**Four-pole pluggable surge protector, Type 1+2, for rail mounting**

**Who needs it**
- Panel builders fit it where the supply enters a building. Maintenance staff must be able to renew a worn unit without shutting the building down.

**Goals**
- Protect L1, L2, L3 and N, each to earth, on a 230/400 V ±10 %, 50 Hz supply.
- A worn unit takes itself off the supply and shows it at the front.
- The first failure in a pole leaves that pole still protected until service.
- A volt-free changeover contact (230 V, 0.5 A, 1.5 mm² wires) reports any worn or missing unit.
- Units are changed live, by hand, with a pull under 80 N.

**Targets**
- 12.5 kA (10/350 µs) a pole, 50 kA in the common earth; at most 1.5 kV let through (IEC 61643-11).
- 100 kA short-circuit current behind a 160 A gG fuse.
- Overvoltage category IV: 6 kV impulses.
- Indoors, −25 to +70 °C.
- IP20 when wired; a 12 mm test finger touches nothing live with a unit out.
- Room: 72 mm wide, 110 mm high, 80 mm in front of the rail. Mass up to 0.7 kg.

**Fits**
- TH35 rail (IEC 60715), at least 7.5 mm deep, with lips 1 or 1.5 mm thick; released by one screwdriver with under 30 N.
- Panel cover opening for a 45 mm high nose (DIN 43880).
- Supply at the top: comb pins 4 x 1.5 mm at 17.8 mm pitch, or wires. Earth at bottom right.
- Wires of 2.5 to 35 mm² rigid (up to 7.9 mm across) and 25 mm² flexible; size 2 cross driver, 2.5 N·m.

**Making**
- 60,000 a year, by a maker of electrical fittings.
- The base is assembled by hand on a fixture, so its pieces must all go in from one side.

# The design

**What the brief loads**

Three cases size the current path.
- **Impulse.** 12.5 kA at 10/350 µs carries 12.5² × 350 µs / (2 × 0.7) = 39 kA²s and 12.5 kA × 350 µs / 0.7 = 6.3 A·s.
- **Common earth.** With 50 kA the figure is 16 times higher, 625 kA²s.
- **Failed pole.** It must survive what the 160 A fuse lets through, which I estimate at 140 kA²s.

No load current flows, so steady heating matters little.

**1. Two varistors in each pole**

A spark gap would carry the impulse in less material, but it must then put out the mains current that follows. A varistor recovers by itself.

One disc of 41 x 35 x 3 mm weighs 24 g. At an average of about 700 V the impulse leaves 4.4 kJ, which would heat it by some 360 K (0.5 J/gK). Two discs in parallel halve that and lower the let-through voltage. Each has its own disconnector, so the second protects on after the first wears out. The discs are rated 275 V, above the supply's 253 V.

**2. Four cartridges in a U-shaped base**

A single four-pole plug would throw away three sound poles with one worn one. I use four like cartridges, 17.6 mm wide at 17.8 mm pitch.

Within each, the varistor pack and resin lie left of a 0.9 mm partition and the disconnectors right of it, 14.7 mm in all. Placing them end to end loses: a 50 mm contact leaf and a 41 mm disc make 91 mm, against 80 mm of room.

**3. A joint that melts and a spring that opens it**

- Tin-bismuth solder, melting at 138 °C, holds a copper leaf on each varistor's tab. That is 68 K above the hottest board.
- The trip spring gives 0.47 N/mm × 14 mm = 6.5 N when set. A push rod passes through the fork of the tab and presses on the middle of the joint, so the leaf is not peeled. The stress is 6.5 N / 22 mm² = 0.3 MPa.
- After 6 mm of travel the spring still gives 3.7 N. I estimate 2 to 3 N to hold the leaf open.
- The gap is then about 6.2 mm at the near edge of the tab, above the 5.5 mm that 6 kV asks for.
- The leaf is 4.6 x 0.6 mm. A stiffer one would use up the spring's small reserve.

**4. One movement for flag and contact**

Each slider carries a green flag behind half the window. When it trips, the flag leaves and the red carrier shows: green, half red, red.

The slider's peg also cams a sprung pin into the cartridge by 6 × 0.6 − 1 = 2.6 mm. In a sound, seated cartridge this pin holds a lever on a microswitch. Tripping or unplugging frees it. Four switches in a chain make one changeover contact, so a missing cartridge reports like a worn one.

**5. Plugging in live**

The blades are 6 x 1 mm. The earth blade reaches 1.2 mm further than the line blade, so earth makes first. Each beryllium-copper socket has four fingers, pressing an estimated 44 N on each face of the blade. With friction of 0.25, two blades need 4 × 44 × 0.25 = 44 N to pull. The line slot in the bay floor is 1.7 mm wide, with the socket about 1.8 mm behind the floor's front face.

**6. Terminals that take a comb or a 35 mm² wire**

A screw pressing straight on the wire would cut strands. Here an M5 screw bears on the copper strap and draws a steel cage forward, which squeezes the wire against the strap's back. The cage opens 8.2 mm and travels 8.05 mm. A plastic shutter follows it and covers the mouth behind it. The head is 8 mm across behind a 6.6 mm well, so the screw cannot fall out.

**7. A base sliced at the middle of each pole**

A one-piece base would need cores from the front, top and bottom in every terminal. I split the base on the terminals' centre planes into two end shells and three sections. Most rooms then open sideways, and everything goes in from one side.

The price is a seam beside live metal. Spigots and lapped walls cross each seam by 4.5 mm, and the wall between strap and microswitch by 6.3 mm. Four tubular rivets hold the stack.

**8. Holding on the rail**

The fixed hook is at the top, so the weight (0.62 kg, 6 N) hangs on it and not on the latch. The acetal catch is 67.8 mm long and has a sloping face. It reaches 2.3 mm behind a 1 mm lip and 1.0 mm behind a 1.5 mm lip. Its spring gives 2.5 N/mm × 6.7 mm = 17 N when fully drawn.

**Making**

- **Housings, hoods:** PA6-GF30 V0, injection moulded. **Carriers:** PA6T/6-GF30 V0, likewise. The base tools open along the rail; grooves and bridges need slides.
- **Flags:** PA6T/6-GF30 V0, in one piece with their sliders. **Pins, levers, shutters:** PA6 V0. All are small mouldings in multi-cavity tools.
- **Straps, earth bar, blades, electrodes, leaves:** tinned copper strip, stamped and bent, one thickness to a piece.
- **Terminal screws:** cold headed, thread rolled, hardened and plated. **Cages:** folded strip, tapped through a double layer.
- **Varistor pack:** potted in epoxy in the carrier.
- **Bought:** varistors, microswitches, signal header and plug, tubular rivets.

**Assembly**

1. Solder the varistors and electrodes into a pack; seat it in the carrier and pot it.
2. Weld two leaves to the line blade, seat it and make the fusible joints.
3. Fit sliders, pin and springs in a fixture that holds them down; snap on the hood with its bonded window.
4. Fit cages, shutters and screws to the straps and earth bar; weld on the sockets.
5. Lay the right shell on its side. Add the earth bar, then stack pole by pole, with the levers, the latch and plugs for the three unused terminals on the way, and the signal board before the left shell. Put in the rivets from the left too; dies in the fixture roll their lower ends.
6. Plug in the cartridges and the signal plug; test.

**Check against the brief**

- **Room:** met. 71.2 mm wide, 99.2 mm high with plug fitted and latch drawn, 71.2 mm in front of the rail and 5.5 mm behind its face; the limits are 72, 110 and 80 mm, and the rail's depth of 7.5 mm.
- **Mass:** met by estimate, 0.62 kg against 0.7 kg; the metal still to be added must stay within the 80 g between.
- **Nose:** met, 45 mm. The cartridge shoulders lie level with the base, 44 mm before the rail; standing 1.5 mm further out, they could foul a cover that lies close.
- **Rail and release:** both lips fit; 17 N plus friction, to be tested.
- **12.5 kA and 1.5 kV:** the first is missed, by estimate; the second is to be tested. Two discs still heat by about 180 K, to some 250 °C in a hot board, well above the joints' 138 °C. The pack's 23 g of copper (0.39 J/gK) lowers that only to about 200 °C: 4.4 kJ / (24 + 9 J/K) = 133 K. Unless the resin takes up far more on the way, a sound pole disconnects. The joint needs a solder that melts above the tab's peak, still to be worked out. The carrier and sliders are of PA6T/6, which melts near 295 °C and outlasts such a joint; PA6 and PBT melt near 220 °C. Being of one plastic they may rub harder, which the trip test must show.
- **50 kA in the earth:** the leg's 9.6 mm² warms by about 34 K; to be tested with the sockets.
- **Short circuit:** missed in a hot board, by estimate, and my weakest point. From 20 °C a leaf reaches 138 °C at about 145 kA²s, hardly above the estimated 140; the fuse standard allows 185. From 70 °C it takes only about 77. The joint can then open under fault current, and there is no arc chute. Leaves and tabs need more copper, with the leaves no stiffer; their form is still to be worked out. The 100 kA test includes a joint already hot.
- **6 kV:** the open gap meets it, 6.2 mm against 5.5 mm. Between poles I estimate 5.5 mm, with nothing to spare; the path has to be worked out with the mouldings' tolerances, and the laps lengthened if it falls short, then tested.
- **Temperature:** to be tested for creep of the loaded solder at 70 °C.
- **Self-disconnection, window and contact:** provided for by the travels above; the trip is to be tested with the hotter solder, as a worn disc must open its joint before it shorts. The contact's 1 A switches cover 0.5 A, and its plug takes 1.5 mm² wires.
- **First failure:** provided for with a varistor that wears slowly, with half the pole's capacity left, but not shown until the trip has worked with the hotter solder. Missed for one that shorts suddenly: it blows the fuse, and the pole is unprotected. Will the buyer accept that until service, or pay for a second protector behind its own fuses?
- **Live exchange:** 44 N by estimate; to be tested.
- **IP20 and finger:** met when wired (the finger enters a screw well by 2.2 mm, and the head lies 3.8 mm deep) and with a cartridge out (the line slot's 1.7 mm keeps it off the socket). An open, unwired terminal is not finger-safe.
- **Wires and comb:** sizes met: the 8.2 mm opening takes 7.9 mm and closes to 0.15 mm, below the comb's 1.5 mm. The screw's cross and well suit a size 2 driver. The 2.5 N·m is missed, by estimate: it gives about 2,500 N, and a wire pressing on one line would bend the cage's 1.5 mm back wall. 2,500 N × 8.6 mm / 8 / 3 mm³ is some 900 MPa, and under its hardened skin DC01 yields at 280 MPa at most. The wall must be thicker or of stronger steel, then tested.
- **Assembly from one side:** met. The stack and its four rivets all go in from the left, with dies in the fixture to roll the rivets' lower ends. Rivets from the right would need the stack turned over.

The model that follows doesn't have the hotter solder, the added copper or the stronger cage yet. I hold its release until it has them, the buyer has answered, and it stands the impulse and the short circuit.

design.py (build123d, millimetres) builds the pieces and their assembly, and ends with product, the parts list, where each made piece names the folder of its shop programs. Its other words: bodies: what moves as one, the first standing still; joins: how the copies of a body hold; joints: a tree, each at 0 in the pose drawn; stops: copies that meet at the end of a range; couples: gears, screws, belts and cables; followers: pushed along until they touch; springs: their two ends; order: each copy with the way it comes from, and how far; show: about six seconds of the product at work; stands: false if it is held, hung or bolted down; mounted: what a wall, door or bench holds; set: formed after fitting; yearly: how many are made in a year; spec: the ratings, loads, sizes and flows of such a product; tools: tool points with their payload. Part 1 of 2:

FILE: design.py
"""Four-pole pluggable Type 1+2 surge protector for a 35 mm rail.

Sizes count from the middle of a pole (x), the rail's face (y) and the rail's centre line (z).
Outlines are (y, z) unless a plane is named.
"""
from functools import cache
from math import radians, tan

from build123d import *


PITCH, POLES, DRAFT = 17.8, 4, 0.6
HALF = PITCH / 2
WIDTH = POLES * PITCH
POLE_X = [(k - (POLES - 1) / 2) * PITCH for k in range(POLES)]

# Base. Hidden inside corners of the mouldings are drawn without their small radii
TOP, BACK, FACE, RECESS, RIDGE, RIDGE_Y = 42.5, 5.5, -44, -42, 44.5, -6.2
RAIL, LIP, DEEP_LIP = 35.4 / 2, 1.2, 1.6  # recess and hook slot for TH35 rails 1 and 1.5 thick, IEC 60715
FLOOR, BAY_TOP, BAY_BOTTOM, MOUTH, PLAY = -13, 21.2, -23.2, 29.3, 0.2  # the cartridges' bay
WALL, RAIL_WALL = 1.2, -2
INNER = FLOOR + WALL
GROOVE_W, GROOVE_Y, GROOVE_Z, GROOVE_MOUTH = 1.2, -9.5, 15.6, 1.9  # takes the cheeks of the hoods
RIVETS = [(-26.3, 26.2), (-3.3, 28.7), (-26.3, -26.3), (-7, -35.5)]
SPARE_HOLES, SPARE_D, SPARE_DEPTH = [(-39.6, 35), (-5.6, -24)], 3, 2.3
RIVET_D, RIVET_WALL, RIVET_HEAD, RIVET_ROLL, SEAT_D, SEAT_DEPTH = 3, 0.3, 5, 4.2, 5.4, 0.7
SPIGOT_D, SPIGOT_L, SEAM_PLAY, BOSS_D = 4.8, 4.5, 0.15, 6.6
GUIDE_INSET = 3.6

# Terminals for 2.5 to 35 mm2 rigid and 25 mm2 flexible (7.9 across), IEC 60999
SCREW_Z, ACCESS_D, WELL_D = 35.25, 7.5, 6.6
SCREW_D, SCREW_PITCH, SCREW_L, HEAD_D, HEAD_H = 5, 0.8, 12.2, 8, 2.2
HEAD_Y = RECESS + 3.8  # the IEC 60529 finger enters the well by 2.2
CROSS_L, CROSS_W, CROSS_DEPTH, SLOT_DEPTH = 5, 1, 1.8, 1.2
CROSS_CORE = [(1.6, 0), (1.5, 1.8), (1.15, 2.5), (0, 2.9)]  # (radius, depth) for a size 2 bit, ISO 4757
STRAP_W, STRAP_T, STRAP_R, STRAP_Z = 8, 1.2, 1, 28.4
CAGE_T, CAGE_R, CAGE_H, CAGE_W, SHUTTER_T, SHUTTER_L = 1.5, 0.75, 9.5, 10.1, 1.5, 6
OPENING, CAGE_TRAVEL = 8.2, 8.05
BRIDGE_Y, BRIDGE_W, BRIDGE_H = (-13.7, -12.4), 5.4, 1.2
TIP_Y = HEAD_Y + HEAD_H + SCREW_L
STRAP_Y, CAGE_Y, CAGE_DEPTH = TIP_Y + STRAP_T / 2, TIP_Y - PLAY - CAGE_T / 2, CAGE_T + PLAY + STRAP_T + OPENING
CHAMBER_Y, CHAMBER_Z = (HEAD_Y - PLAY, CAGE_Y + CAGE_DEPTH + CAGE_T / 2 + 0.1), (30.3, 40.2)
CAGE_PATH = [(3.8, 0), (-CAGE_W / 2, 0), (-CAGE_W / 2, CAGE_DEPTH), (CAGE_W / 2, CAGE_DEPTH),
             (CAGE_W / 2, -CAGE_T - 0.05), (-4.6, -CAGE_T - 0.05)]  # (x, y); the ends overlap
SHUTTER_SEAT, BARB_Y = CAGE_DEPTH - CAGE_T / 2 - CAGE_R, (1.5, 3.3)

# Blades and sockets; the earth blade makes first
BLADE_X, BLADE_T, BLADE_R, BLADE_POINT = (-3, 3), 1, 0.8, 1.2
LINE_Z, LINE_END, EARTH_Z, EARTH_END = 6.5, -5.7, -19.6, -4.5
SOCKET_Y, RISER_Y, BAR_Z = -2.75, -10.15, (-21.4, -9)
LEG_PATH = [(RISER_Y, STRAP_Z), (STRAP_Y, STRAP_Z), (STRAP_Y, 40.9)]
STRAP_PATH = [(SOCKET_Y, LINE_Z - 4.7), (SOCKET_Y, LINE_Z + 4.5), (RISER_Y, LINE_Z + 4.5), *LEG_PATH]
BAR_PATH = [(SOCKET_Y, BAR_Z[1]), (SOCKET_Y, EARTH_Z - 4), (RISER_Y, EARTH_Z - 4), *[(y, -z) for y, z in LEG_PATH]]
BAR_END = POLE_X[0] - POLE_X[-1] - STRAP_W / 2
CLIP_T, CLIP_R, CLIP_FREE, SLIT_W, SLIT_END = 0.6, 1.2, 3.3, 0.8, (-6, 2.1)
CLIP_JAW = [(-11.1, 1.5), (-9.5, 0.64), (SOCKET_Y - (STRAP_T + CLIP_T) / 2, 3.1)]  # z from the blade's middle
CLIP_PATH = CLIP_JAW + [(y, -z) for y, z in CLIP_JAW[::-1]]

# Walls that lap over the seams beside live metal
LAP_T, LINER_Y, LINER_Z, RAIL_LAP_Z, BROW = 0.9, -11, (9.2, 26.3), (-3, 17), (-35.4, 39.45)
BARRIER_Y, BARRIER_Z, BARRIER_LAP = (-9.35, -8.4), (13, 27.5), 6.3  # between line strap and signal switch

# Cartridge
HOOD_W, HOOD_WALL, CORE_DRAFT, FRONT, FRONT_WALL = 17.6, 0.9, 0.5, -71.2, 1.6
NOSE, SHOULDER, WING = 45 / 2, FACE, 29  # nose to DIN 43880; shoulders level with the base
SCOOP_Y, SCOOP_R, SCOOP_DEPTH, GRIP_RIBS, GRIP_STEP = -61, 27, 1.1, 8, 3.6
WINDOW_W, WINDOW_H, WINDOW_Z, WINDOW_TAPER = 3, 7.2, -7.4, 8
SNAP_Y, SNAP_W = (-17.4, -15.2), 5
SIDE, PARTITION, PLATE_Y, FIELD_Y = 7.35, (1.5, 2.4), (-14.6, -13.2), (-68.2, -67.2)
DISC_L, DISC_H, DISC_T, DISC_Y, DISC_RIM, DISC_PLAY, PLATE_R = 41, 35, 3, -38.5, 2, 0.4, 1.5
FOIL_T, FOIL_R, EAR_Z, TAB_Y = 0.5, 0.5, (3, 10), (-66.9, -60.2)
TAIL_Y, TAIL_X, DAM_Y, RESIN_X = (-28, -21.5), (-1.1, 4.5), (-18.4, -13.4), -7.25
NEAR_X = PARTITION[0] - FOIL_T / 2
EARTH_X = PARTITION[0] - FOIL_T - DISC_T - BLADE_T / 2
FAR_X = 2 * EARTH_X - NEAR_X

# Disconnectors
ARM_X, ARM_T, ARM_R, ARM_Z, ARM_FREE, ARM_SWING = (2.6, 7.2), 0.6, 1.5, 11, 3, 8.1
JOINT_Y, NOTCH_W, NOTCH_X = sum(TAB_Y) / 2, 2.2, 3.3
POST_Y, POST_Z = -15.9, 5
BLADE_PATH = [(LINE_END, LINE_Z), (POST_Y, LINE_Z), (POST_Y, -POST_Z)]
FOOT_Y = POST_Y - (BLADE_T + ARM_T) / 2
ARM_PATH = [(TAB_Y[0], ARM_Z + ARM_T / 2), (FOOT_Y, ARM_Z + ARM_T / 2), (FOOT_Y, 1.6)]
SLIDER_Y, SLIDER_W, SLIDER_X, SLIDER_END, TRIP = -53.4, 7, (2.5, 7.25), 10.1, 6
FLAG_Y, STALK_X, STALK_Z, SPRING_SEAT = (-69.35, -68.45), 3.6, (1, 3.8), 0.5
PEG, PEG_D, FINGER_Y, CAM_Y, CAM_Z, CAM_SLOPE = (-41.6, 2.3), 2, -40.3, -44.55, 9.4, 0.6
PIN_X, PIN_W, PIN_END, PIN_SEAT, PIN_SPARE = (4.8, 6.3), 2, -10.2, -33.5, 1
PIN_TRAVEL = TRIP * CAM_SLOPE - PIN_SPARE
CODE_Z = -9

# Springs: wire, outside diameter, active coils, free length, fitted length
TRIP_SPRING = (0.45, 4.4, 12.5, 22.5, 8.5)
SIGNAL_SPRING = (0.3, 3.8, 16, 19, 12)
LATCH_SPRING = (0.6, 4, 11.5, 16.5, 12.8)

# Rail latch
LATCH_W, LATCH_Y, LATCH_END, LATCH_STROKE, CATCH_L = 8, (1.35, 4.35), -45.2, 3, 67.8
LATCH_X, WEDGE = POLE_X[2], [(0.85, -17.4), (1.9, -14.7)]
LUG_Z, LUG_Y, GUIDE_Z = (-28.5, -26), -1.05, (-28, -24)

# Remote signal
BOARD_Y, BOARD_T, BOARD_L, BOARD_Z, BOARD_TAB = 1.2, 1.6, 68.2, (19.3, 31), 37.5
SWITCH_Z, SWITCH_H, SWITCH_PITCH, BUTTON_X, BUTTON_TRAVEL = 22.3, 6.5, 5.08, -1.5, 0.7
PIVOT, KNEE, AXLE_D, LEVER_SWING = (-7.7, 31), (-6.6, 12.4), 2, 4.6
BUTTON_Y = BOARD_Y - SWITCH_H - 0.2
PLUG_PITCH, PLUG_W, PLUG_H, HEADER_W, HEADER_H, HEADER_PINS, LEAD_HOLE = 3.81, 12.2, 8.5, 12.8, 7.2, 8, 1.2
HEADER_Y = BOARD_Y - HEADER_H / 2

CUT = Mode.SUBTRACT
ON, UNDER = [(Align.CENTER, Align.CENTER, end) for end in (Align.MIN, Align.MAX)]


def rect(u0, u1, v0, v1):
    return [(u0, v0), (u1, v0), (u1, v1), (u0, v1)]


def about(middle, size):
    return middle - size / 2, middle + size / 2


def flip(outline, way=-1):
    return [(u, way * v) for u, v in outline]


def prism(outline, start, end, mode=Mode.ADD, taper=DRAFT, plane=Plane.YZ, play=0):
    """Extrudes an outline from start to end along the plane's normal; it narrows by the draft."""
    with BuildPart(mode=Mode.PRIVATE) as feature:
        with BuildSketch(plane.offset(start)):
            Polygon(*outline, align=None)
            if play:
                offset(amount=play, kind=Kind.INTERSECTION)
        way = plane.z_dir * (1 if end > start else -1)
        extrude(amount=abs(end - start), dir=way)
        if taper:
            walls = [f for f in feature.faces() if abs(f.normal_at().dot(way)) < 0.5]
            draft(walls, Plane(plane.offset(start).origin, z_dir=way), taper)
    return add(feature.part, mode=mode)


def rounds(places, d, start, end, mode=Mode.ADD, taper=DRAFT):
    """Drafted bosses or holes along x."""
    length = abs(end - start)
    with Locations(*[Plane((start, y, z), z_dir=(end - start, 0, 0)) for y, z in places]):
        Cone(d / 2, d / 2 - length * tan(radians(taper)), length, align=ON, mode=mode)


def strip(path, t, r, start, end, plane=Plane.YZ):
    """Sheet of thickness t along a centre line, bent to the inside radius r."""
    with BuildSketch(plane.offset(start)) as section:
        with BuildLine():
            FilletPolyline(*path, radius=r + t / 2)
        trace(line_width=t)
    extrude(section.sketch, amount=end - start, dir=plane.z_dir)


def half_pole(web):
    """The housing of half a pole: its web at x = 0, open at the terminals' middle."""
    outline = [(0, RAIL), (LIP - 0.1, RAIL), (DEEP_LIP, RAIL - 0.3), (DEEP_LIP + 0.1, 15.9), (3.5, 14.8), (BACK, 14.8),
               (BACK, 39.3), (RIDGE_Y, TOP), (RIDGE_Y, RIDGE), (-9.5, RIDGE), (-9.5, 43.5), (-8.8, 43.5), (-8.8, TOP),
               (-36.3, TOP), (-37, 41.5), (-39.5, 41.5), (-41, TOP), (-43.2, TOP), (FACE, 41.7),
               (FACE, MOUTH), (-30.6, 25.3), (-30.1, 22.8), (-27.6, BAY_TOP), (FLOOR, BAY_TOP),
               (FLOOR, BAY_BOTTOM), (-29.3, BAY_BOTTOM), (-29.6, -25.8), (-42, -MOUTH), (FACE, -MOUTH),
               (FACE, -41.7), (-43.2, -TOP), (BACK, -TOP), (BACK, -36), (LIP, -34.5),
               (LIP, GUIDE_Z[0]), (BACK, GUIDE_Z[0]), (BACK, GUIDE_Z[1]), (0.7, GUIDE_Z[1]), (0.7, -RAIL), (0, -RAIL)]
    (front, rear), (low, high) = CHAMBER_Y, CHAMBER_Z
    under, over = about(STRAP_Z, STRAP_T + 0.3)
    jaw, slot, ledges = TIP_Y + STRAP_T, CAGE_Y + CAGE_DEPTH + SHUTTER_L + 0.3, about(SCREW_Z, HEAD_D - 2)
    chamber = [(front, low), (front, ledges[0]), (RECESS + 1.3, ledges[0]), (RECESS + 1.3, ledges[1]), (front, ledges[1]), (front, BROW[1]),
               BROW, (BROW[0], high), (slot, high), (slot, 38.3), (rear, 38.3), (rear, under), (jaw - 0.1, under),
               (TIP_Y - PLAY, 29), (TIP_Y - PLAY, low)]
    terminal = [chamber, [(-32.5, 28.4), (-29.9, 28.4), (-29.9, 26.9), (-32.5, 27.5)]]
    signal_prop, earth_prop = ([(rear + WALL, 37.1), (rear + WALL, low), (BARRIER_Y[0], low), (BARRIER_Y[1], 29.4), (BARRIER_Y[1], end),
                                (BARRIER_Y[0], end), (BARRIER_Y[0], over), (INNER, over)] for end in (BARRIER_Z[0], 26))  # back the straps
    signal = [(INNER, -4), (RAIL_WALL, -4), (RAIL_WALL, 19.1), (4.3, 19.1), (4.3, 38.3), (RIDGE_Y, 41.2), (RIDGE_Y, 37.1), *signal_prop,
              (INNER, under), (LINER_Y, under - 0.7), (LINER_Y, LINER_Z[0]), (INNER, LINER_Z[0])]
    keeper = SOCKET_Y - STRAP_T / 2 - PLAY
    earth = [(INNER, -16.5), (keeper, -16.5), (keeper, -15.3), (INNER, -15.3), (INNER, -5.2), (RAIL_WALL, -5.2), (RAIL_WALL, -24.4),
             (-4.4, -24.4), (-4.4, -32.5), (-10, -32.5), (-10, -37.1), *flip(earth_prop)]
    seat, coil_room = LUG_Z[0] - LATCH_SPRING[-1], LATCH_SPRING[1] / 2 + PLAY
    latch = [(-3.3, -25.6), (0, -25.6), (0, -37.2), (4.5, -37.2), (4.5, seat), (-3.3, seat)]
    grip = STRAP_W / 2 + 0.15
    with BuildPart() as half:
        prism(outline, 0, HALF)
        for room in [*terminal, *map(flip, terminal), signal, earth, latch, rect(-22.8, FLOOR, BAY_TOP + WALL, under - WALL),
                     rect(-22.8, FLOOR, WALL - under, BAY_BOTTOM - WALL), rect(RIDGE_Y, -4.4, seat, -38.3), rect(2.7, 4.3, 16.3, 18),
                     rect(FACE + 1.4, front - WALL, -40.6, -30.6)]:
            prism(room, HALF, web, CUT)
        ribs = [(rect(BROW[0], rear + 0.5, *about(way * (SCREW_Z + dz), 1)), (CAGE_W + CAGE_T) / 2 + PLAY) for way in (1, -1) for dz in (-3, 2.5)]
        ribs += [(rect(-3.7, 0.5, *about(z, 1)), coil_room + 0.1) for z in (-33, -39.3)]
        ribs += [(rect(keeper - WALL, RAIL_WALL + 0.5, LINE_Z - 6, LINE_Z - 3.2), 0)]
        for rib, free in ribs:  # guide cages, shutters and the latch spring, and hold the strap's end
            prism(rib, 0.3, HALF - free)
        prism(rect(keeper, RAIL_WALL - 0.1, STRAP_PATH[0][1] - PLAY, LINE_Z), HALF, HALF - grip, CUT)
        prism(rect(FLOOR + 0.5, GROOVE_Y + 1.3, -GROOVE_Z - 1.2, GROOVE_Z + 1.2), 0.3, GROOVE_W + 1)
        prism(rect(-GROOVE_Z, GROOVE_Z, -GROOVE_W, GROOVE_W), FLOOR - 0.1, GROOVE_Y, CUT, plane=Plane.ZX)
        prism([(-GROOVE_MOUTH, FLOOR), (GROOVE_MOUTH, FLOOR), (0, FLOOR + 2.2)], *about(0, 2 * GROOVE_Z - 0.1), CUT, 0, Plane.XY)
        rounds([RIVETS[1]], BOSS_D, 0.3, HALF)
        prism(rect(-10, -5.6, over + 0.1, PIVOT[1] + 2.1), 0.3, 3.2)  # bearing of the signal lever
        rounds([PIVOT], AXLE_D + 0.25, 3.2, 1.3, CUT)
        for z, wide, deep in ((LINE_Z, 1.7, BLADE_X[1] + 0.3), (EARTH_Z, 1.7, BLADE_X[1] + 0.3), (0, 3.2, PIN_X[1] + 0.45), (CODE_Z, 2.7, 3.9)):
            prism(rect(FLOOR - 1, INNER + 0.5, *about(z, wide)), HALF, HALF - deep, CUT)  # blades, pin, key
        prism(rect(LIP - 0.1, 4.5, -TOP - 1, -RAIL - 1.5), HALF, HALF - LATCH_W / 2 - PLAY, CUT)  # latch guide
        prism(rect(-1, 2, -38, LUG_Z[1]), HALF, HALF - coil_room, CUT)
        back = jaw + OPENING
        mouth = [(0, jaw - 0.1), (2.7, jaw), (2.75, jaw + 0.7), (OPENING / 2, jaw + 2), (OPENING / 2, back), (0, back + 0.1)]
        funnel = [(-1, -29.6), (1.2, -29.3), (4.55, -25), (4.55, back + 0.45), (-1, back + 0.55)]
        dent = [(0, -12.3), (3, -12.2), (3, -10.3), (0, -10.2)]  # the rear entry is shut: combs go into the wire mouth
        for way, face in ((1, RECESS), (-1, FACE)):
            prism(flip(rect(rear - 0.5, INNER + 0.5, under + 0.03, over - 0.03), way), HALF, HALF - grip, CUT)  # strap slots
            prism(flip(rect(*about(STRAP_Y, STRAP_T + 0.3), 39, 41.05), way), HALF, HALF - grip, CUT)
            for hollow, deep, slope in ((mouth, 3, 0), (funnel, 0.35, 50), (dent, 1, 0)):
                prism([(HALF - x, y) for x, y in hollow], way * TOP, way * (TOP - deep), CUT, slope, Plane.XY)
            with Locations(Plane((HALF, face, way * SCREW_Z), z_dir=(0, -1, 0))):
                CounterSinkHole(WELL_D / 2, ACCESS_D / 2, HEAD_Y - face, 90)
        prism(rect(*BRIDGE_Y, TOP - PLAY, TOP + BRIDGE_H), HALF - BRIDGE_W / 2, HALF)
        prism([(-45, 28), (RECESS, 28), (RECESS, 40.3), (-40.4, 41.9), (-40.4, 43), (-45, 43)], HALF, HALF - 4.5, CUT)
        prism(rect(-10, -7.3, TOP - 0.2, RIDGE + 1), HALF, HALF - 4, CUT)  # notch in the ridge
    return half.part


@cache
def end_shell():
    with BuildPart() as shell:
        add(half_pole(1.3))
        prism([(RIDGE_Y, 41.5), (BACK, 38.5), (BACK, 42), (RIDGE_Y, TOP)], 0, 1.2, taper=0)
        prism(rect(LIP, BACK + 1, GUIDE_Z[0] - 1, GUIDE_Z[1] + 1), 0, GUIDE_INSET, CUT)
        prism(rect(-10, RIDGE_Y + 0.2, TOP, RIDGE + 1), 0, GUIDE_INSET, CUT, 0)
        rounds(SPARE_HOLES, SEAT_D, 0.9, SPARE_DEPTH + 0.9)
        rounds(SPARE_HOLES, SPARE_D, 0, SPARE_DEPTH, CUT)  # blind
        rounds(RIVETS + SPARE_HOLES, SEAT_D, 0, SEAT_DEPTH, CUT)
        prism(rect(*about(RIVETS[2][0], 4), -25, -23), 0, SEAT_DEPTH, CUT, 0)  # this seat opens into the bay
        prism(rect(-16.3, -10.3, 25, 38), 0, 0.2, CUT, 0)  # marking field
        prism([(-19.5, -27), (-12.8, -25.5), (-12.8, -37.5), (-14.8, -37.5)], 0, 0.2, CUT, 0)
        for y0, y1, z in ((-41, -27.6, -39.4), (-24.6, -21.6, -41.1), (-6, -4, -41.6)):  # catches for a terminal cover
            prism(rect(y0, y1, -TOP, z), 0, 0.6, CUT, 0)
    return shell.part


def stacked(body, spigots=True, sockets=True, header=None):
    # Spigots round the rivets and tongues in the walls cross each seam and lengthen the creepage
    (low, high), (y, z), start, end = CHAMBER_Z, BROW, HEAD_Y - 2, TIP_Y - WALL
    roof = [(start, z), (y, z), (y, high), (end, high), (end, high + LAP_T), (y - LAP_T, high + LAP_T), (y - LAP_T, z + LAP_T), (start, z + LAP_T)]
    laps = [(lap, SPIGOT_L) for lap in (roof, rect(start, RIVETS[0][0] - 2, low - LAP_T, low), rect(LINER_Y - LAP_T, LINER_Y, *LINER_Z),
                                        rect(RAIL_WALL, RAIL_WALL + LAP_T, *RAIL_LAP_Z))] + [(rect(*BARRIER_Y, *BARRIER_Z), BARRIER_LAP)]
    with BuildPart() as section:
        add(body)
        if spigots:
            rounds(RIVETS[:3], SPIGOT_D, HALF, HALF + SPIGOT_L)
            for lap, length in laps:
                prism(lap, HALF, HALF + length)
        if sockets:
            rounds(RIVETS[:3], SPIGOT_D + 2 * SEAM_PLAY, -HALF, SPIGOT_L + PLAY - HALF, CUT)
            for lap, length in laps:
                prism(lap, -HALF, length + PLAY - HALF, CUT, play=SEAM_PLAY)
        rounds(RIVETS, RIVET_D + 0.1, HALF + SPIGOT_L, -HALF, CUT, -DRAFT)
        if header:
            prism(rect(*about(HEADER_Y, HEADER_H + 0.3), 37, TOP + 1), header * HALF, header * (HALF - HEADER_W / 2 - 0.15), CUT)
    return section.part


@cache
def two_halves():
    with BuildPart() as section:
        add(half_pole(WALL / 2))
        mirror(about=Plane.YZ)
        front, rear = BOARD_Y - 0.1, BOARD_Y + BOARD_T + 0.1
        prism([(-6.4, 19.2), (rear, 19.2), (rear, 20.6), (4.1, 20.6), (4.1, 24), (rear, 24), (rear, 31.15),
               (front, 31.15), (front, 25.35), (-6.4, 25.35)], -1, 1, CUT, 0)  # passage of the board
        low, high = about(EARTH_Z, 5.8)
        prism([(-11.5, low), (RAIL_WALL, low), (RAIL_WALL, BAR_Z[1] + PLAY), (-3.6, BAR_Z[1] + PLAY), (-3.6, high), (-7, high),
               (-11.5, high - 0.8)], -1, 1, CUT, 0)  # passage of the earth bar with its sockets
    return section.part


def make_left_shell():
    return stacked(end_shell(), sockets=False, header=1)


def make_header_section():
    return stacked(two_halves(), header=-1)


def make_middle_section():
    return stacked(two_halves())


def make_right_shell():
    return stacked(end_shell().mirror(Plane.YZ), spigots=False)


def make_rivet():
    grip = WIDTH - 2 * SEAT_DEPTH
    with BuildPart() as rivet:
        Cylinder(RIVET_D / 2, grip)
        with Locations((0, 0, grip / 2)):
            Cylinder(RIVET_HEAD / 2, RIVET_WALL, align=ON)
        with Locations((0, 0, -grip / 2)):
            Cylinder(RIVET_ROLL / 2, 2 * RIVET_WALL, align=UNDER)  # rolled over after fitting
        fillet(rivet.edges().sort_by(Axis.Z)[0], RIVET_WALL)
        Hole(RIVET_D / 2 - RIVET_WALL)
    return rivet.part


def make_blanking_plug():
    """Shuts the screw hole and, with its tongue, the wire mouth of an unused terminal."""
    front, rear = CHAMBER_Y[0] + 0.1, CHAMBER_Y[1] - 0.1
    with BuildPart() as plug:
        prism(rect(-4, 4, -5, 5), front, front + WALL, taper=0, plane=Plane.ZX)
        prism(rect(-4, -1.8, -5, 5), front + WALL, rear, plane=Plane.ZX)
        with BuildSketch(Plane.XZ.offset(-front)):
            Circle(WELL_D / 2 - 0.1)
        extrude(amount=front - FACE - 0.3, taper=DRAFT)
        with BuildSketch(Plane.XZ.offset(-front - WALL)):
            Circle(WELL_D / 2 - 0.1 - WALL)
        extrude(amount=front - FACE - 0.3, taper=DRAFT, mode=CUT)
    return plug.part


def make_terminal_screw():
    with BuildPart() as screw:
        Cylinder(SCREW_D / 2, SCREW_L, align=ON)
        chamfer(screw.edges().sort_by(Axis.Z)[0], 0.4)
        with Locations((0, 0, SCREW_L + HEAD_H / 2)):
            Cylinder(HEAD_D / 2, HEAD_H)
        fillet(screw.edges().sort_by(Axis.Z)[-1], 0.3)
        with Locations((0, 0, SCREW_L + HEAD_H)):
            Box(CROSS_L, CROSS_W, 2 * CROSS_DEPTH, mode=CUT)
            Box(CROSS_W, CROSS_L, 2 * CROSS_DEPTH, mode=CUT)
            Box(HEAD_D, CROSS_W, 2 * SLOT_DEPTH, mode=CUT)
        with BuildSketch(Plane.XZ), Locations((0, SCREW_L + HEAD_H)):
            Polygon((0, 0), *flip(CROSS_CORE), align=None)
        revolve(mode=CUT)
    return screw.part


def make_cage():
    with BuildPart() as cage:
        strip(CAGE_PATH, CAGE_T, CAGE_R, *about(0, CAGE_H), Plane.XY)
        for notch in (BARB_Y, (SHUTTER_SEAT, CAGE_DEPTH + CAGE_T)):
            prism(rect(*notch, CAGE_H / 2 - SHUTTER_T, CAGE_H), -CAGE_W, CAGE_W, CUT, 0)
        Cylinder(SCREW_D / 2, 4 * CAGE_T, rotation=(90, 0, 0), mode=CUT)  # four turns of M5 through both layers, case-hardened
    return cage.part


def make_shutter():
    # Clips round the cage and shuts the wire mouth behind it against a stray wire and a finger
    side, jaw, tip, ledge = (CAGE_W + CAGE_T) / 2, CAGE_DEPTH - CAGE_T / 2, BARB_Y[0], BARB_Y[1] - 0.1
    half = [(side - CAGE_T, jaw), (side - CAGE_T, SHUTTER_SEAT), (side, SHUTTER_SEAT), (side, ledge), (side - 0.5, ledge), (side - 0.5, ledge - 0.6),
            (side, tip), (side + WALL, tip), (side + WALL, CAGE_DEPTH + SHUTTER_L)]
    with BuildPart() as shutter:
        prism(half + [(-x, y) for x, y in half[::-1]], CAGE_H / 2, CAGE_H / 2 - SHUTTER_T, plane=Plane.XY)
    return shutter.part


def make_line_strap():
    with BuildPart() as strap:
        strip(STRAP_PATH, STRAP_T, STRAP_R, *about(0, STRAP_W))
    return strap.part


def make_earth_bar():
    with BuildPart() as bar:
        strip(BAR_PATH, STRAP_T, STRAP_R, *about(0, STRAP_W))
        prism(rect(*about(SOCKET_Y, STRAP_T), *BAR_Z), BAR_END, 0, taper=0)
    return bar.part


def make_socket_clip():
    """Four fingers share the surge, which draws the two jaws together; each jaw presses with 44 N."""
    with BuildPart() as clip:
        strip(CLIP_PATH, CLIP_T, CLIP_R, *about(0, STRAP_W))
        prism(rect(FLOOR, SLIT_END[0], *about(0, STRAP_W)), *about(0, SLIT_W), CUT, 0)
    return clip.part


def make_rail_latch():
    """One catch along the whole base; its sloping face wedges the rail's lip before the stop."""
    front, rear = LATCH_Y
    neck, ((heel, root), (toe, tip)) = GUIDE_Z[1] + LATCH_STROKE, WEDGE
    with BuildPart() as latch:
        prism(rect(neck, tip, *about(-LATCH_X, CATCH_L)), heel, BACK, plane=Plane.ZX)
        prism([*WEDGE, (heel, tip)], -WIDTH, WIDTH, CUT, 0)
        prism([(toe + 0.5, tip), (BACK, tip), (BACK, tip - 3.2)], -WIDTH, WIDTH, CUT, 0)  # lead-in for the rail's lip
        with Locations(Plane.XZ * Pos(-LATCH_X, (neck + root) / 2, -heel)), GridLocations(CATCH_L / 8 - 0.15, 0, 8, 1):
            Box(CATCH_L / 8 - 1.35, 1.4, 5.6, mode=CUT)  # cored
        prism(rect(front, rear, LATCH_END, neck + 1), *about(0, LATCH_W), taper=0)
        prism(rect(*LUG_Z, *about(0, LATCH_SPRING[1])), front, -3, plane=Plane.ZX)  # the spring pushes this lug
        prism(rect(front, rear, LATCH_END + 1.3, -TOP + 0.3), -2.5, 2.5, CUT, 0)  # screwdriver eye
    return latch.part


def hood_room():  # two shoulders push the carrier and keep the flags free
    narrow = (FLOOR - FRONT) * tan(radians(CORE_DRAFT))
    wide, front, seat = HOOD_W / 2 - HOOD_WALL, FRONT + FRONT_WALL, FIELD_Y[0]
    with BuildPart() as room:
        prism([(-9, 19.9), (seat, 19.35), (seat, 17.75), (front, 17.7), (front, -17.7), (seat, -17.75), (seat, -19.5), (-59, -20),
               (-52, -21.2), (-31, -21.4), (-29, -21.65), (-9, -21.85)], -HALF, HALF, taper=0)
        plan = [(wide + 0.8, -9), (wide + 0.02, -11), (wide - narrow, FRONT)]
        prism([*plan, *[(-x, y) for x, y in plan[::-1]]], -WING, WING, Mode.INTERSECT, 0, Plane.XY)
        add(Pos(0, FRONT, WINDOW_Z) * make_window())
    return room.part


def make_hood():
    side, top, bottom = HOOD_W / 2, BAY_TOP - PLAY, BAY_BOTTOM + PLAY
    with BuildPart() as hood:
        with BuildSketch(Plane.YZ) as profile:
            Polygon((FRONT, NOSE), (FRONT, -15.7), (FRONT + 1.2, -NOSE), (SHOULDER, -NOSE), (SHOULDER + 0.2, -WING), (-42, -WING),
                    (-29.8, -25.6), (-29.5, bottom), (FLOOR, bottom), (FLOOR, -15.3), (-11.3, -15.3), (-10, -13.8), (-10, 12.6),
                    (FLOOR, 12.6), (FLOOR, top), (-27.7, top), (-30.3, 22.6), (-30.8, 25),
                    (SHOULDER + 0.2, WING), (SHOULDER, NOSE), align=None)
            fillet(profile.vertices().filter_by(lambda v: v.X < SCOOP_Y and abs(v.Y) > 20), 1.5)
        extrude(amount=side, both=True)
        chamfer(hood.edges().filter_by(lambda e: abs(e.center().X) > side - 0.1 and e.center().Y < SHOULDER - 1), 0.3)
        for way, notch, floor in ((1, -41.7, 21.3), (-1, -42, -22.8)):
            with BuildSketch(Plane.YZ):  # ribbed finger grip
                with Locations((SCOOP_Y, way * (NOSE + SCOOP_R - SCOOP_DEPTH))):
                    Circle(SCOOP_R)
                    with PolarLocations(SCOOP_R - 0.15, GRIP_RIBS, -way * 90 - GRIP_STEP * (GRIP_RIBS - 1) / 2, GRIP_STEP * GRIP_RIBS):
                        Circle(0.4)
                with Locations((SCOOP_Y, way * NOSE)):
                    Rectangle(18, 4, mode=Mode.INTERSECT)
            extrude(amount=side, both=True, mode=CUT)
            hollow = [(WALL - side, -32), (WALL - side, SHOULDER + 1.6), (3, SHOULDER + 1.6), (3, notch + WALL), (side - WALL, notch + WALL), (side - WALL, -32)]
            prism(hollow, way * (WING + 1), floor, CUT, plane=Plane.XY)  # the wing is cored
            prism(flip(rect(SNAP_Y[0] - 0.2, SNAP_Y[1] + 0.05, 19, 24), way), *about(0, SNAP_W + 0.4), CUT, 0)
            for x in about(0, SNAP_W + 5.5):  # slits make a sprung tongue of the catch
                prism(flip(rect(SNAP_Y[0] - 10, FLOOR, 19, 24), way), *about(x, 0.8), CUT, 0)
        prism(rect(SHOULDER - 1, -41.7, 27.4, WING), 4.2, side, CUT, 0)  # prising notches
        prism([(SHOULDER - 1, -24), (-42.1, -24), (-42, -WING), (SHOULDER - 1, -WING)], 4.2, side, CUT, 0)
        prism([(SHOULDER, NOSE), (SHOULDER + 0.15, NOSE), (SHOULDER + 0.35, WING), (SHOULDER, WING)], -side, -2.3, CUT, 0)
        with BuildSketch(Plane.YZ.offset(side)), Locations((-19.5, -12.5)):  # frame of the marking field
            Rectangle(7, 12.5)
            Rectangle(6.2, 11.7, mode=CUT)
        extrude(amount=-0.1, mode=CUT)
        add(hood_room(), mode=CUT)
    return hood.part


def make_window():
    """A wedge that goes in from behind and is bonded there."""
    with BuildPart() as window:
        prism(rect(*about(0, WINDOW_H), *about(0, WINDOW_W)), 0, FRONT_WALL, taper=-WINDOW_TAPER, plane=Plane.ZX)
    return window.part


def pocket(front, wall):
    """Outline round the varistors and the earth electrode's tail."""
    rim, rear = DISC_H / 2 + DISC_PLAY + wall, DISC_Y + DISC_L / 2 + DISC_PLAY + wall
    tail, low = TAIL_Y[0] - DISC_PLAY - wall, EARTH_Z - BLADE_T / 2 - PLAY - wall
    return [(front, rim), (rear, rim), (rear, low), (tail, low), (tail, -rim), (front, -rim)]


@cache
def make_carrier():
    # Varistors lie left of the partition, disconnectors right; the front wall is the red field
    left, right = PARTITION
    front, post, end = DISC_Y - DISC_L / 2 - DISC_PLAY, about(POST_Y, BLADE_T + 0.3), STALK_Z[1] + TRIP
    step = [(-17.5, 18.3), (PLATE_Y[0], 18.3), (PLATE_Y[0], POST_Z - PLAY), (post[1], POST_Z - PLAY)]  # takes the line blade's pull
    plate = [(PLATE_Y[1], 19.75), (-17.5, 19.7), *step, *flip(step[:1:-1]), (PLATE_Y[0], -17.9), (-17.5, -17.9), (-17.5, -21.7), (PLATE_Y[1], -21.75)]
    with BuildPart() as carrier:
        prism(pocket(FIELD_Y[0], 1.05), left, right, taper=0)
        prism(rect(post[0], PLATE_Y[0] + 0.5, -18.5, 18.5), left, right, taper=0)
        prism(rect(post[0], PLATE_Y[0] + 0.1, -POST_Z - 0.3, LINE_Z + 0.7), left, right, CUT, 0)
        prism(pocket(FIELD_Y[0], 1.05), left, -SIDE)
        for way in (1, -1):
            prism(plate, left, way * (SIDE + 0.4))
            for root, tip in ((19.5, 20.3), (-21.5, -22.25)):  # barbs
                prism([(SNAP_Y[0], root), (SNAP_Y[1] - 0.5, tip), (SNAP_Y[1], tip), (SNAP_Y[1], root)], left, way * SNAP_W / 2)
        prism(pocket(FIELD_Y[1], 0), left, -SIDE, CUT, -DRAFT)
        prism(rect(front - 1, front, *about(0, 2 * EAR_Z[0] - 1)), left, -SIDE)
        prism(rect(*about(SLIDER_Y, SLIDER_W + 2), -end, end), right, STALK_X - PLAY, taper=0)  # guide and stops of the sliders
        for way in (1, -1):
            prism(flip(rect(*about(SLIDER_Y, SLIDER_W + 5.8), end, ARM_Z - PLAY), way), right, PIN_X[0] - PLAY, taper=0)
        prism(rect(*about(SLIDER_Y, SLIDER_W + 0.3), -ARM_Z, ARM_Z), right, SIDE, CUT, 0)
        prism(rect(*about(SLIDER_Y, SLIDER_W + 1), -SPRING_SEAT, SPRING_SEAT), right, SIDE)  # seats of the springs
        prism(rect(PIN_SEAT - 1.2, PIN_SEAT, -1.95, 1.95), right, SIDE)
        for way in (1, -1):
            prism(flip(rect(SLIDER_Y, PLATE_Y[0] + 0.5, SLIDER_END + TRIP + 1.1, 18.5), way), right, SIDE)  # catches the arm
            prism(flip(rect(TAB_Y[0] - PLAY, TAB_Y[1] + PLAY, ARM_Z - 0.9, ARM_Z), way), left, right, CUT, 0)
        for y, z, high, start, stop in ((PLATE_Y[0], LINE_Z, 1.4, 8, BLADE_X[0] - 0.1), (TAIL_Y[0], EARTH_Z, 1.45, -8, TAIL_X[1] + 0.1),
                                        (post[1], 0, PIN_W + 0.4, 8, PIN_X[0] - 0.15)):
            prism(rect(y - 0.3, FLOOR + 0.1, *about(z, high)), start, stop, CUT)
        prism(rect(PLATE_Y[0] + 0.5, FLOOR + 4, *about(CODE_Z, 2)), left - 1, right + 1, taper=0)  # coding key
    return carrier.part


def make_varistor():
    with BuildPart() as disc:
        with BuildSketch(Plane.YZ):
            RectangleRounded(DISC_L, DISC_H, 3)
        extrude(amount=DISC_T / 2, both=True)
    return disc.part


def electrode_plate(x, t):
    with BuildSketch(Plane.YZ.offset(x)) as plate:
        with Locations((DISC_Y, 0)):
            RectangleRounded(DISC_L - 2 * DISC_RIM, DISC_H - 2 * DISC_RIM, PLATE_R)
    extrude(plate.sketch, amount=t / 2, both=True)


def blade_outline(root, end):
    """(x, y) of a pointed plug blade."""
    a, b = BLADE_X
    return [(a, root), (b, root), (b, end - BLADE_POINT), (b - BLADE_POINT, end), (a + BLADE_POINT, end), (a, end - BLADE_POINT)]


TAIL_PATH = [(0, EARTH_X), (EARTH_Z, EARTH_X), (EARTH_Z, TAIL_X[1])]  # (z, x)
EARTH_BLADE = [rect(*TAIL_X, TAIL_Y[1], DAM_Y[1]), rect(RESIN_X, 0, *DAM_Y), blade_outline(DAM_Y[1], EARTH_END)]  # its wide root dams the resin
DISC_X = about(EARTH_X, -DISC_T - BLADE_T)


def make_earth_electrode():
    with BuildPart() as electrode:
        electrode_plate(EARTH_X, BLADE_T)
        strip(TAIL_PATH, BLADE_T, BLADE_R, *TAIL_Y, Plane.ZX)
        for outline in EARTH_BLADE:
            prism(outline, *about(EARTH_Z, BLADE_T), taper=0, plane=Plane.XY)
    return electrode.part


def tab_path(x, way):
    return [(way * EAR_Z[0], x), (way * (ARM_Z - FOIL_T / 2), x), (way * (ARM_Z - FOIL_T / 2), ARM_X[1])]  # (z, x)


def line_electrode(x, way):
    """Its forked tab leads the varistor's heat through the partition to the fusible joint."""
    with BuildPart() as electrode:
        electrode_plate(x, FOIL_T)
        prism(flip(rect(TAB_Y[1], DISC_Y, *EAR_Z), way), *about(x, FOIL_T), taper=0)
        strip(tab_path(x, way), FOIL_T, FOIL_R, *TAB_Y, Plane.ZX)
        prism(rect(*about(JOINT_Y, NOTCH_W), *about(way * ARM_Z, 2)), NOTCH_X, SIDE, CUT, 0)
    return electrode.part


def make_inner_electrode():
    return line_electrode(NEAR_X, 1)


def make_outer_electrode():
    return line_electrode(FAR_X, -1)


def make_potting():
    """Seals the pack in its pocket; the 0.75 over the outer plate takes up the scatter of discs and solder"""
    pack = [make_earth_electrode(), make_inner_electrode(), make_outer_electrode(), *[Pos(x, DISC_Y) * make_varistor() for x in DISC_X]]
    carrier = make_carrier()
    with BuildPart() as potting:
        prism(pocket(FIELD_Y[1], 0), PARTITION[0], RESIN_X, taper=-DRAFT)
        add([carrier, *pack], mode=CUT)
    return potting.part


def make_line_blade():
    with BuildPart() as blade:
        strip([(FLOOR, LINE_Z), *BLADE_PATH[1:]], BLADE_T, BLADE_R, *BLADE_X)
        prism(blade_outline(FLOOR, LINE_END), *about(LINE_Z, BLADE_T), taper=0, plane=Plane.XY)
        prism(rect(*about(POST_Y, BLADE_T), -POST_Z, POST_Z), BLADE_X[1], ARM_X[1], taper=0)
        prism(rect(*about(POST_Y, 2), *about(0, PIN_W + 1)), PIN_X[0] - 0.4, SIDE, CUT, 0)  # the signal pin passes
    return blade.part


def make_disconnect_arm():
    with BuildPart() as arm:
        strip(ARM_PATH, ARM_T, ARM_R, *about(0, ARM_X[1] - ARM_X[0]))
    return arm.part


def slider(way):
    """Throws its arm off the tab, draws its flag from the window and cams the signal pin forward."""
    front, rear = about(SLIDER_Y, SLIDER_W)
    level, seat = STALK_X, SPRING_SEAT + TRIP_SPRING[-1]
    leg = [(2.4, seat), (2.4, 0.8), (SLIDER_W / 2, 0.8)]
    crown = [(rear, SLIDER_END - 0.55), (SLIDER_Y + 1.3, SLIDER_END), (front, SLIDER_END)]  # falls away under the bent arm
    cup = flip([(SLIDER_Y + y, z) for y, z in leg] + crown + [(SLIDER_Y - y, z) for y, z in leg[::-1]], way)
    edge = STALK_Z[1] if way > 0 else WINDOW_Z - WINDOW_H / 2 - 0.4
    scarf = zip(FLAG_Y, about(WINDOW_Z + way * 0.15, 1))  # the two flags overlap
    flag = [*scarf, (FLAG_Y[1], edge), (FLAG_Y[0], edge)]
    with BuildPart() as part:
        for x in SLIDER_X:
            prism(cup, level, x)
        prism(flip(rect(FLAG_Y[0], front + 0.5, *STALK_Z), way), level, level + 3, taper=0)
        # The push rod bears through the tab's fork on the middle of the joint, so nothing peels it; then the crown takes over.
        prism(flip(rect(*about(JOINT_Y, NOTCH_W - 0.8), STALK_Z[1], ARM_Z), way), level, level + 3, taper=0)
        prism(flip(rect(rear - 0.5, FINGER_Y, *STALK_Z), way), level, PIN_X[0] - PLAY, taper=0)
        rounds(flip([PEG], way), PEG_D, level, level + 3.3)
        if way > 0:
            prism(rect(*FLAG_Y, *STALK_Z), level, level - 0.4, taper=0)
            prism(flag, level - 0.4, -WINDOW_W)
        else:
            prism(rect(*FLAG_Y, edge, -STALK_Z[0]), level, level + 3, taper=0)
            prism(flag, level, -WINDOW_W)
    return part.part


def make_upper_flag():
    return slider(1)


def make_lower_flag():
    return slider(-1)


def make_signal_pin():
    # It rests on the lever with travel to spare; the peg of either slider draws it in by a barb of its head
    front, rear = PIN_SEAT - 1.2 - PIN_SPARE, PIN_SEAT + SIGNAL_SPRING[-1]
    tip = CAM_Y + CAM_SLOPE * (CAM_Z - PIN_W / 2)
    barb = [(CAM_Y - 1.5, 3.2), (tip - 1.4, CAM_Z), (tip, CAM_Z), (CAM_Y, PIN_W / 2), (front - 0.6, PIN_W / 2)]
    runner, shoulder = HOOD_W / 2 - HOOD_WALL - PLAY, PLATE_Y[1] - PIN_SPARE - PLAY  # the hood's wall guides the stem
    stem = [(PIN_X[0], rear + 0.6), (PIN_X[1], rear + 0.6), (runner, rear + 3), (runner, shoulder), (PIN_X[1], shoulder),
            (PIN_X[1], PIN_END - 1), (PIN_X[1] - 0.5, PIN_END), (PIN_X[0], PIN_END)]
    with BuildPart() as pin:
        prism(barb + flip(barb)[::-1], PIN_X[0], SLIDER_X[1], taper=0)
        for x in SLIDER_X:
            prism(rect(front - 1.2, rear + 1.2, -3.2, 3.2), PIN_X[0], x)
            prism(rect(front, rear, -2.1, 2.1), PIN_X[0], x, CUT, -DRAFT)
        prism(stem, *about(0, PIN_W), taper=0, plane=Plane.XY)
    return pin.part


def make_signal_lever():
    # Hangs from its axle, passes beside the line socket and presses the microswitch
    y, z = PIVOT
    with BuildPart() as lever:
        prism([(y - 0.2, z), (y + 0.85, z), (y + 0.85, 27), (BUTTON_Y, 25), (BUTTON_Y, 18.8), (-4, 14), (-4, KNEE[1]), KNEE, (y - 0.2, 28)],
              -5.5, PIN_X[1], taper=0)
        prism([KNEE, (-4, KNEE[1]), (y + 0.5, -1.2), (PIN_END, -1.2), (PIN_END, 1.2), (-9.4, 1.2)], *PIN_X, taper=0)
        prism(rect(PIN_END, y + 0.5, -1.2, 1.2), PIN_X[0] - 1, PIN_X[0], taper=0)
        prism(rect(y - 2, y + 2, z - 2.5, z + 2), 5.5, PIN_X[1], CUT, 0)
        prism([(-5.5, BUTTON_Y - 1), (-2.7, BUTTON_Y), (-5.5, BUTTON_Y)], 18.8, 27, CUT, 0, Plane.XY)  # ramp for the buttons as the board slides in
        with Locations((0, y, z)):
            Cylinder(AXLE_D / 2, PITCH - 2.9, rotation=(0, 90, 0))
    return lever.part


def coil(wire, outside, coils, free, fitted):
    with BuildPart() as spring:
        with BuildSketch():
            Circle(outside / 2)
            Circle(outside / 2 - wire, mode=CUT)
        extrude(amount=fitted)
    return spring.part


def make_trip_spring():
    return coil(*TRIP_SPRING)


def make_signal_spring():
    return coil(*SIGNAL_SPRING)


def make_latch_spring():
    return coil(*LATCH_SPRING)


TAB_EDGE = POLE_X[0] + 7.4
BOARD_OUTLINE = [(-BOARD_L / 2, BOARD_Z[0]), (BOARD_L / 2, BOARD_Z[0]), (BOARD_L / 2, BOARD_Z[1]), (TAB_EDGE + 1, BOARD_Z[1]),
                 (TAB_EDGE, BOARD_Z[1] + 1), (TAB_EDGE, BOARD_TAB), (-BOARD_L / 2, BOARD_TAB)]  # (x, z)


def make_signal_board():
    with BuildPart() as board:
        with BuildSketch():
            Polygon(*BOARD_OUTLINE, align=None)
            with Locations(*[(x, SWITCH_Z) for x in POLE_X]), GridLocations(SWITCH_PITCH, 0, 3, 1):
                Circle(LEAD_HOLE / 2, mode=CUT)
            with Locations((POLE_X[0], TOP - HEADER_PINS)), GridLocations(PLUG_PITCH, 0, 3, 1):
                Circle(LEAD_HOLE / 2, mode=CUT)
        extrude(amount=BOARD_T)
    return board.part


def make_microswitch():
    with BuildPart() as switch:
        Box(12.8, 5.8, SWITCH_H, align=ON)
        with Locations((BUTTON_X, 0, SWITCH_H)):
            Hole(0.85, 1.9)
        with GridLocations(SWITCH_PITCH, 0, 3, 1):
            Box(0.5, 0.9, BOARD_T + 0.8, align=UNDER)
    return switch.part


def make_switch_button():
    with BuildPart() as button:
        Cylinder(0.8, 2.1, align=UNDER)
        fillet(button.edges().sort_by(Axis.Z)[-1], 0.3)
    return button.part


def make_signal_header():
    """Pluggable terminal header, 3.81 pitch; its mouth at z = 0."""
    with BuildPart() as header:
        Box(HEADER_W, HEADER_H, 9.2, align=UNDER)
        Box(11.3, 5.6, 6.6, align=UNDER, mode=CUT)
        with GridLocations(PLUG_PITCH, 0, 3, 1):
            with Locations((0, 0, -1.5)):
                Box(0.8, 0.8, 6, align=UNDER)
            with Locations((0, HEADER_H / 2, -HEADER_PINS)):
                Box(0.8, 2 * (BOARD_T + 0.8), 0.8)
    return header.part


def make_signal_plug():
    with BuildPart() as plug:
        prism([(-3.4, 0), (2.8, 0), (2.8, 1.5), (7, 1.5), (7.7, 2.2), (7.7, PLUG_H), (1.2, PLUG_H), (1, PLUG_H - 1),
               (-2.9, PLUG_H - 1), (-3.4, PLUG_H - 1.5)], *about(0, PLUG_W), taper=0)
        Box(11.1, 5.4, 6.4, align=UNDER)
        with GridLocations(PLUG_PITCH, 0, 3, 1):
            with Locations((0, 0, -4)):
                Box(0.8, 0.8, 6, mode=CUT)
            with Locations((0, 4.8, PLUG_H)):
                Box(2.7, 3.2, 10, mode=CUT)  # wire entries
            with Locations((0, -3.4, 2.2)):
                Box(1.4, 2, 1.4, mode=CUT)  # test openings
            with Locations((0, 7.7, PLUG_H - 3.5)):
                Cylinder(1.3, 1.2, rotation=(90, 0, 0), mode=CUT)  # slotted screws
                Box(2.4, 2, 0.5, mode=CUT)
    return plug.part


MID = -LATCH_END  # height of the rail's centre line
TERMINALS = [(x, SCREW_Z) for x in POLE_X] + [(POLE_X[-1], -SCREW_Z)]
SPRING_X, ARM_MID = sum(SLIDER_X) / 2, sum(ARM_X) / 2


def at(x, y=0, z=0):
    return [x, y, z + MID]


def place(x, y=0, z=0, turn=(0, 0, 0)):
    return Location(tuple(at(x, y, z)), turn)

if __name__ == "__main__":
    middle, rivet, blank, screw, cage = make_middle_section(), make_rivet(), make_blanking_plug(), make_terminal_screw(), make_cage()
    shutter, strap, clip, potting = make_shutter(), make_line_strap(), make_socket_clip(), make_potting()
    lever, switch, button = make_signal_lever(), make_microswitch(), make_switch_button()
    hood, window, carrier, varistor = make_hood(), make_window(), make_carrier(), make_varistor()
    earth, inner, outer, blade = make_earth_electrode(), make_inner_electrode(), make_outer_electrode(), make_line_blade()
    arm, upper, lower, pin = make_disconnect_arm(), make_upper_flag(), make_lower_flag(), make_signal_pin()
    trip_spring, signal_spring = make_trip_spring(), make_signal_spring()
    forward, over = (90, 0, 0), {1: (0, 0, 0), -1: (0, 180, 0)}
    assembly = Compound(children=[
        place(-WIDTH / 2) * make_left_shell(),  # Left shell-1
        place(-PITCH) * make_header_section(),  # Header section-1
        *[place(x) * middle for x in (0, PITCH)],  # Middle section
        place(WIDTH / 2) * make_right_shell(),  # Right shell-1
        *[place(0, y, z, (0, -90, 0)) * rivet for y, z in RIVETS],  # Rivet
        *[place(x, 0, -SCREW_Z) * blank for x in POLE_X[:-1]],  # Blanking plug
        *[place(x, TIP_Y, z, forward) * screw for x, z in TERMINALS],  # Terminal screw
        *[place(x, CAGE_Y, z, over[z / SCREW_Z]) * cage for x, z in TERMINALS],  # Cage
        *[place(x, CAGE_Y, z, over[z / SCREW_Z]) * shutter for x, z in TERMINALS],  # Shutter
        *[place(x) * strap for x in POLE_X],  # Line strap
        place(POLE_X[-1]) * make_earth_bar(),  # Earth bar-1
        *[place(x, 0, z) * clip for x in POLE_X for z in (LINE_Z, EARTH_Z)],  # Socket clip
        place(LATCH_X) * make_rail_latch(),  # Rail latch-1
        place(LATCH_X, LUG_Y, LUG_Z[0], over[-1]) * make_latch_spring(),  # Latch spring-1
        place(0, BOARD_Y + BOARD_T, 0, forward) * make_signal_board(),  # Signal board-1
        *[place(x, BOARD_Y, SWITCH_Z, forward) * switch for x in POLE_X],  # Microswitch
        *[place(x + BUTTON_X, BUTTON_Y, SWITCH_Z, forward) * button for x in POLE_X],  # Switch button
        *[place(x) * lever for x in POLE_X],  # Signal lever
        place(POLE_X[0], HEADER_Y, TOP) * make_signal_header(),  # Signal header-1
        place(POLE_X[0], HEADER_Y, TOP) * make_signal_plug(),  # Signal plug-1
        *[place(x) * hood for x in POLE_X],  # Hood
        *[place(x, FRONT, WINDOW_Z) * window for x in POLE_X],  # Window
        *[place(x) * carrier for x in POLE_X],  # Carrier
        *[place(x + dx, DISC_Y) * varistor for x in POLE_X for dx in DISC_X],  # Varistor
        *[place(x) * earth for x in POLE_X],  # Earth electrode
        *[place(x) * inner for x in POLE_X],  # Inner electrode
        *[place(x) * outer for x in POLE_X],  # Outer electrode
        *[place(x) * potting for x in POLE_X],  # Potting
        *[place(x) * blade for x in POLE_X],  # Line blade
        *[place(x + ARM_MID, 0, 0, over[way]) * arm for x in POLE_X for way in over],  # Disconnect arm
        *[place(x) * upper for x in POLE_X],  # Upper flag
        *[place(x) * lower for x in POLE_X],  # Lower flag
        *[place(x + SPRING_X, SLIDER_Y, way * SPRING_SEAT, over[way]) * trip_spring for x in POLE_X for way in over],  # Trip spring
        *[place(x) * pin for x in POLE_X],  # Signal pin
        *[place(x + SPRING_X, PIN_SEAT, 0, (-90, 0, 0)) * signal_spring for x in POLE_X],  # Signal spring
    ])


def made(material, finish, *names, **more):
    return {name: {"folder": name.lower().replace(" ", "_"), "material": material, "finish": finish, **more} for name in names}


def put(way, travel, *copies):
    return {"put": list(copies), "from": way, "travel": travel}


def group(name, first, *steps):
    return {"group": name, "steps": [{"put": [first]}, *steps]}


LEFT, RIGHT, AHEAD, BEHIND, UP, DOWN = [-1, 0, 0], [1, 0, 0], [0, -1, 0], [0, 1, 0], [0, 0, 1], [0, 0, -1]
SECTIONS = ["Left shell-1", "Header section-1", "Middle section-1", "Middle section-2", "Right shell-1"]
GREY, SWITCH = "#dededb plastic", "subminiature microswitch 12.8 x 6.5 x 5.8, 1 A 250 V, PCB"
bodies, joints, stops, couples, followers, springs = {"base": SECTIONS}, [], [], [], [], []
joins = [[f"Rivet-{n + 1}", shell, "stake"] for n in range(len(RIVETS)) for shell in (SECTIONS[0], SECTIONS[-1])]
joins.append(["Signal header-1", "Signal board-1", "solder"])


def moves(name, copies, kind, on, point, axis, end, **more):
    bodies[name] = copies
    joints.append({"name": name, "type": kind, "on": on, "moves": name, "at": point, "axis": axis, "range": [0, end], **more})


def stop(joint, value, *pair):
    stops.append({"joint": joint, "at": value, "between": pair})


for n, (x, z) in enumerate(TERMINALS, 1):
    moves(f"screw {n}", [f"Terminal screw-{n}"], "hinge", "base", at(x, TIP_Y, z), BEHIND, 360 * CAGE_TRAVEL / SCREW_PITCH)
    moves(f"cage {n}", [f"Cage-{n}", f"Shutter-{n}"], "slide", "base", at(x, CAGE_Y, z), AHEAD, CAGE_TRAVEL)
    joins.append([f"Shutter-{n}", f"Cage-{n}", "snap"])
    couples.append({"follows": f"cage {n}", "drive": f"screw {n}", "ratio": SCREW_PITCH / 360, "between": [f"Cage-{n}", f"Terminal screw-{n}"]})
    stop(f"cage {n}", 0, f"Cage-{n}", SECTIONS[min(n, POLES)])
    stop(f"cage {n}", CAGE_TRAVEL, f"Cage-{n}", f"Line strap-{n}" if z > 0 else "Earth bar-1")

moves("latch", ["Rail latch-1"], "slide", "base", at(LATCH_X, LATCH_Y[0], LUG_Z[0]), DOWN, LATCH_STROKE)
springs.append({"copy": "Latch spring-1", "from": ["base", at(LATCH_X, LUG_Y, LUG_Z[0] - LATCH_SPRING[-1])], "to": ["latch", at(LATCH_X, LUG_Y, LUG_Z[0])]})
for value in (0, LATCH_STROKE):
    stop("latch", value, "Rail latch-1", SECTIONS[3])

moves("plug", ["Signal plug-1"], "slide", "base", at(POLE_X[0], HEADER_Y, TOP), UP, 8, comes_out=True)
cartridge_steps = []
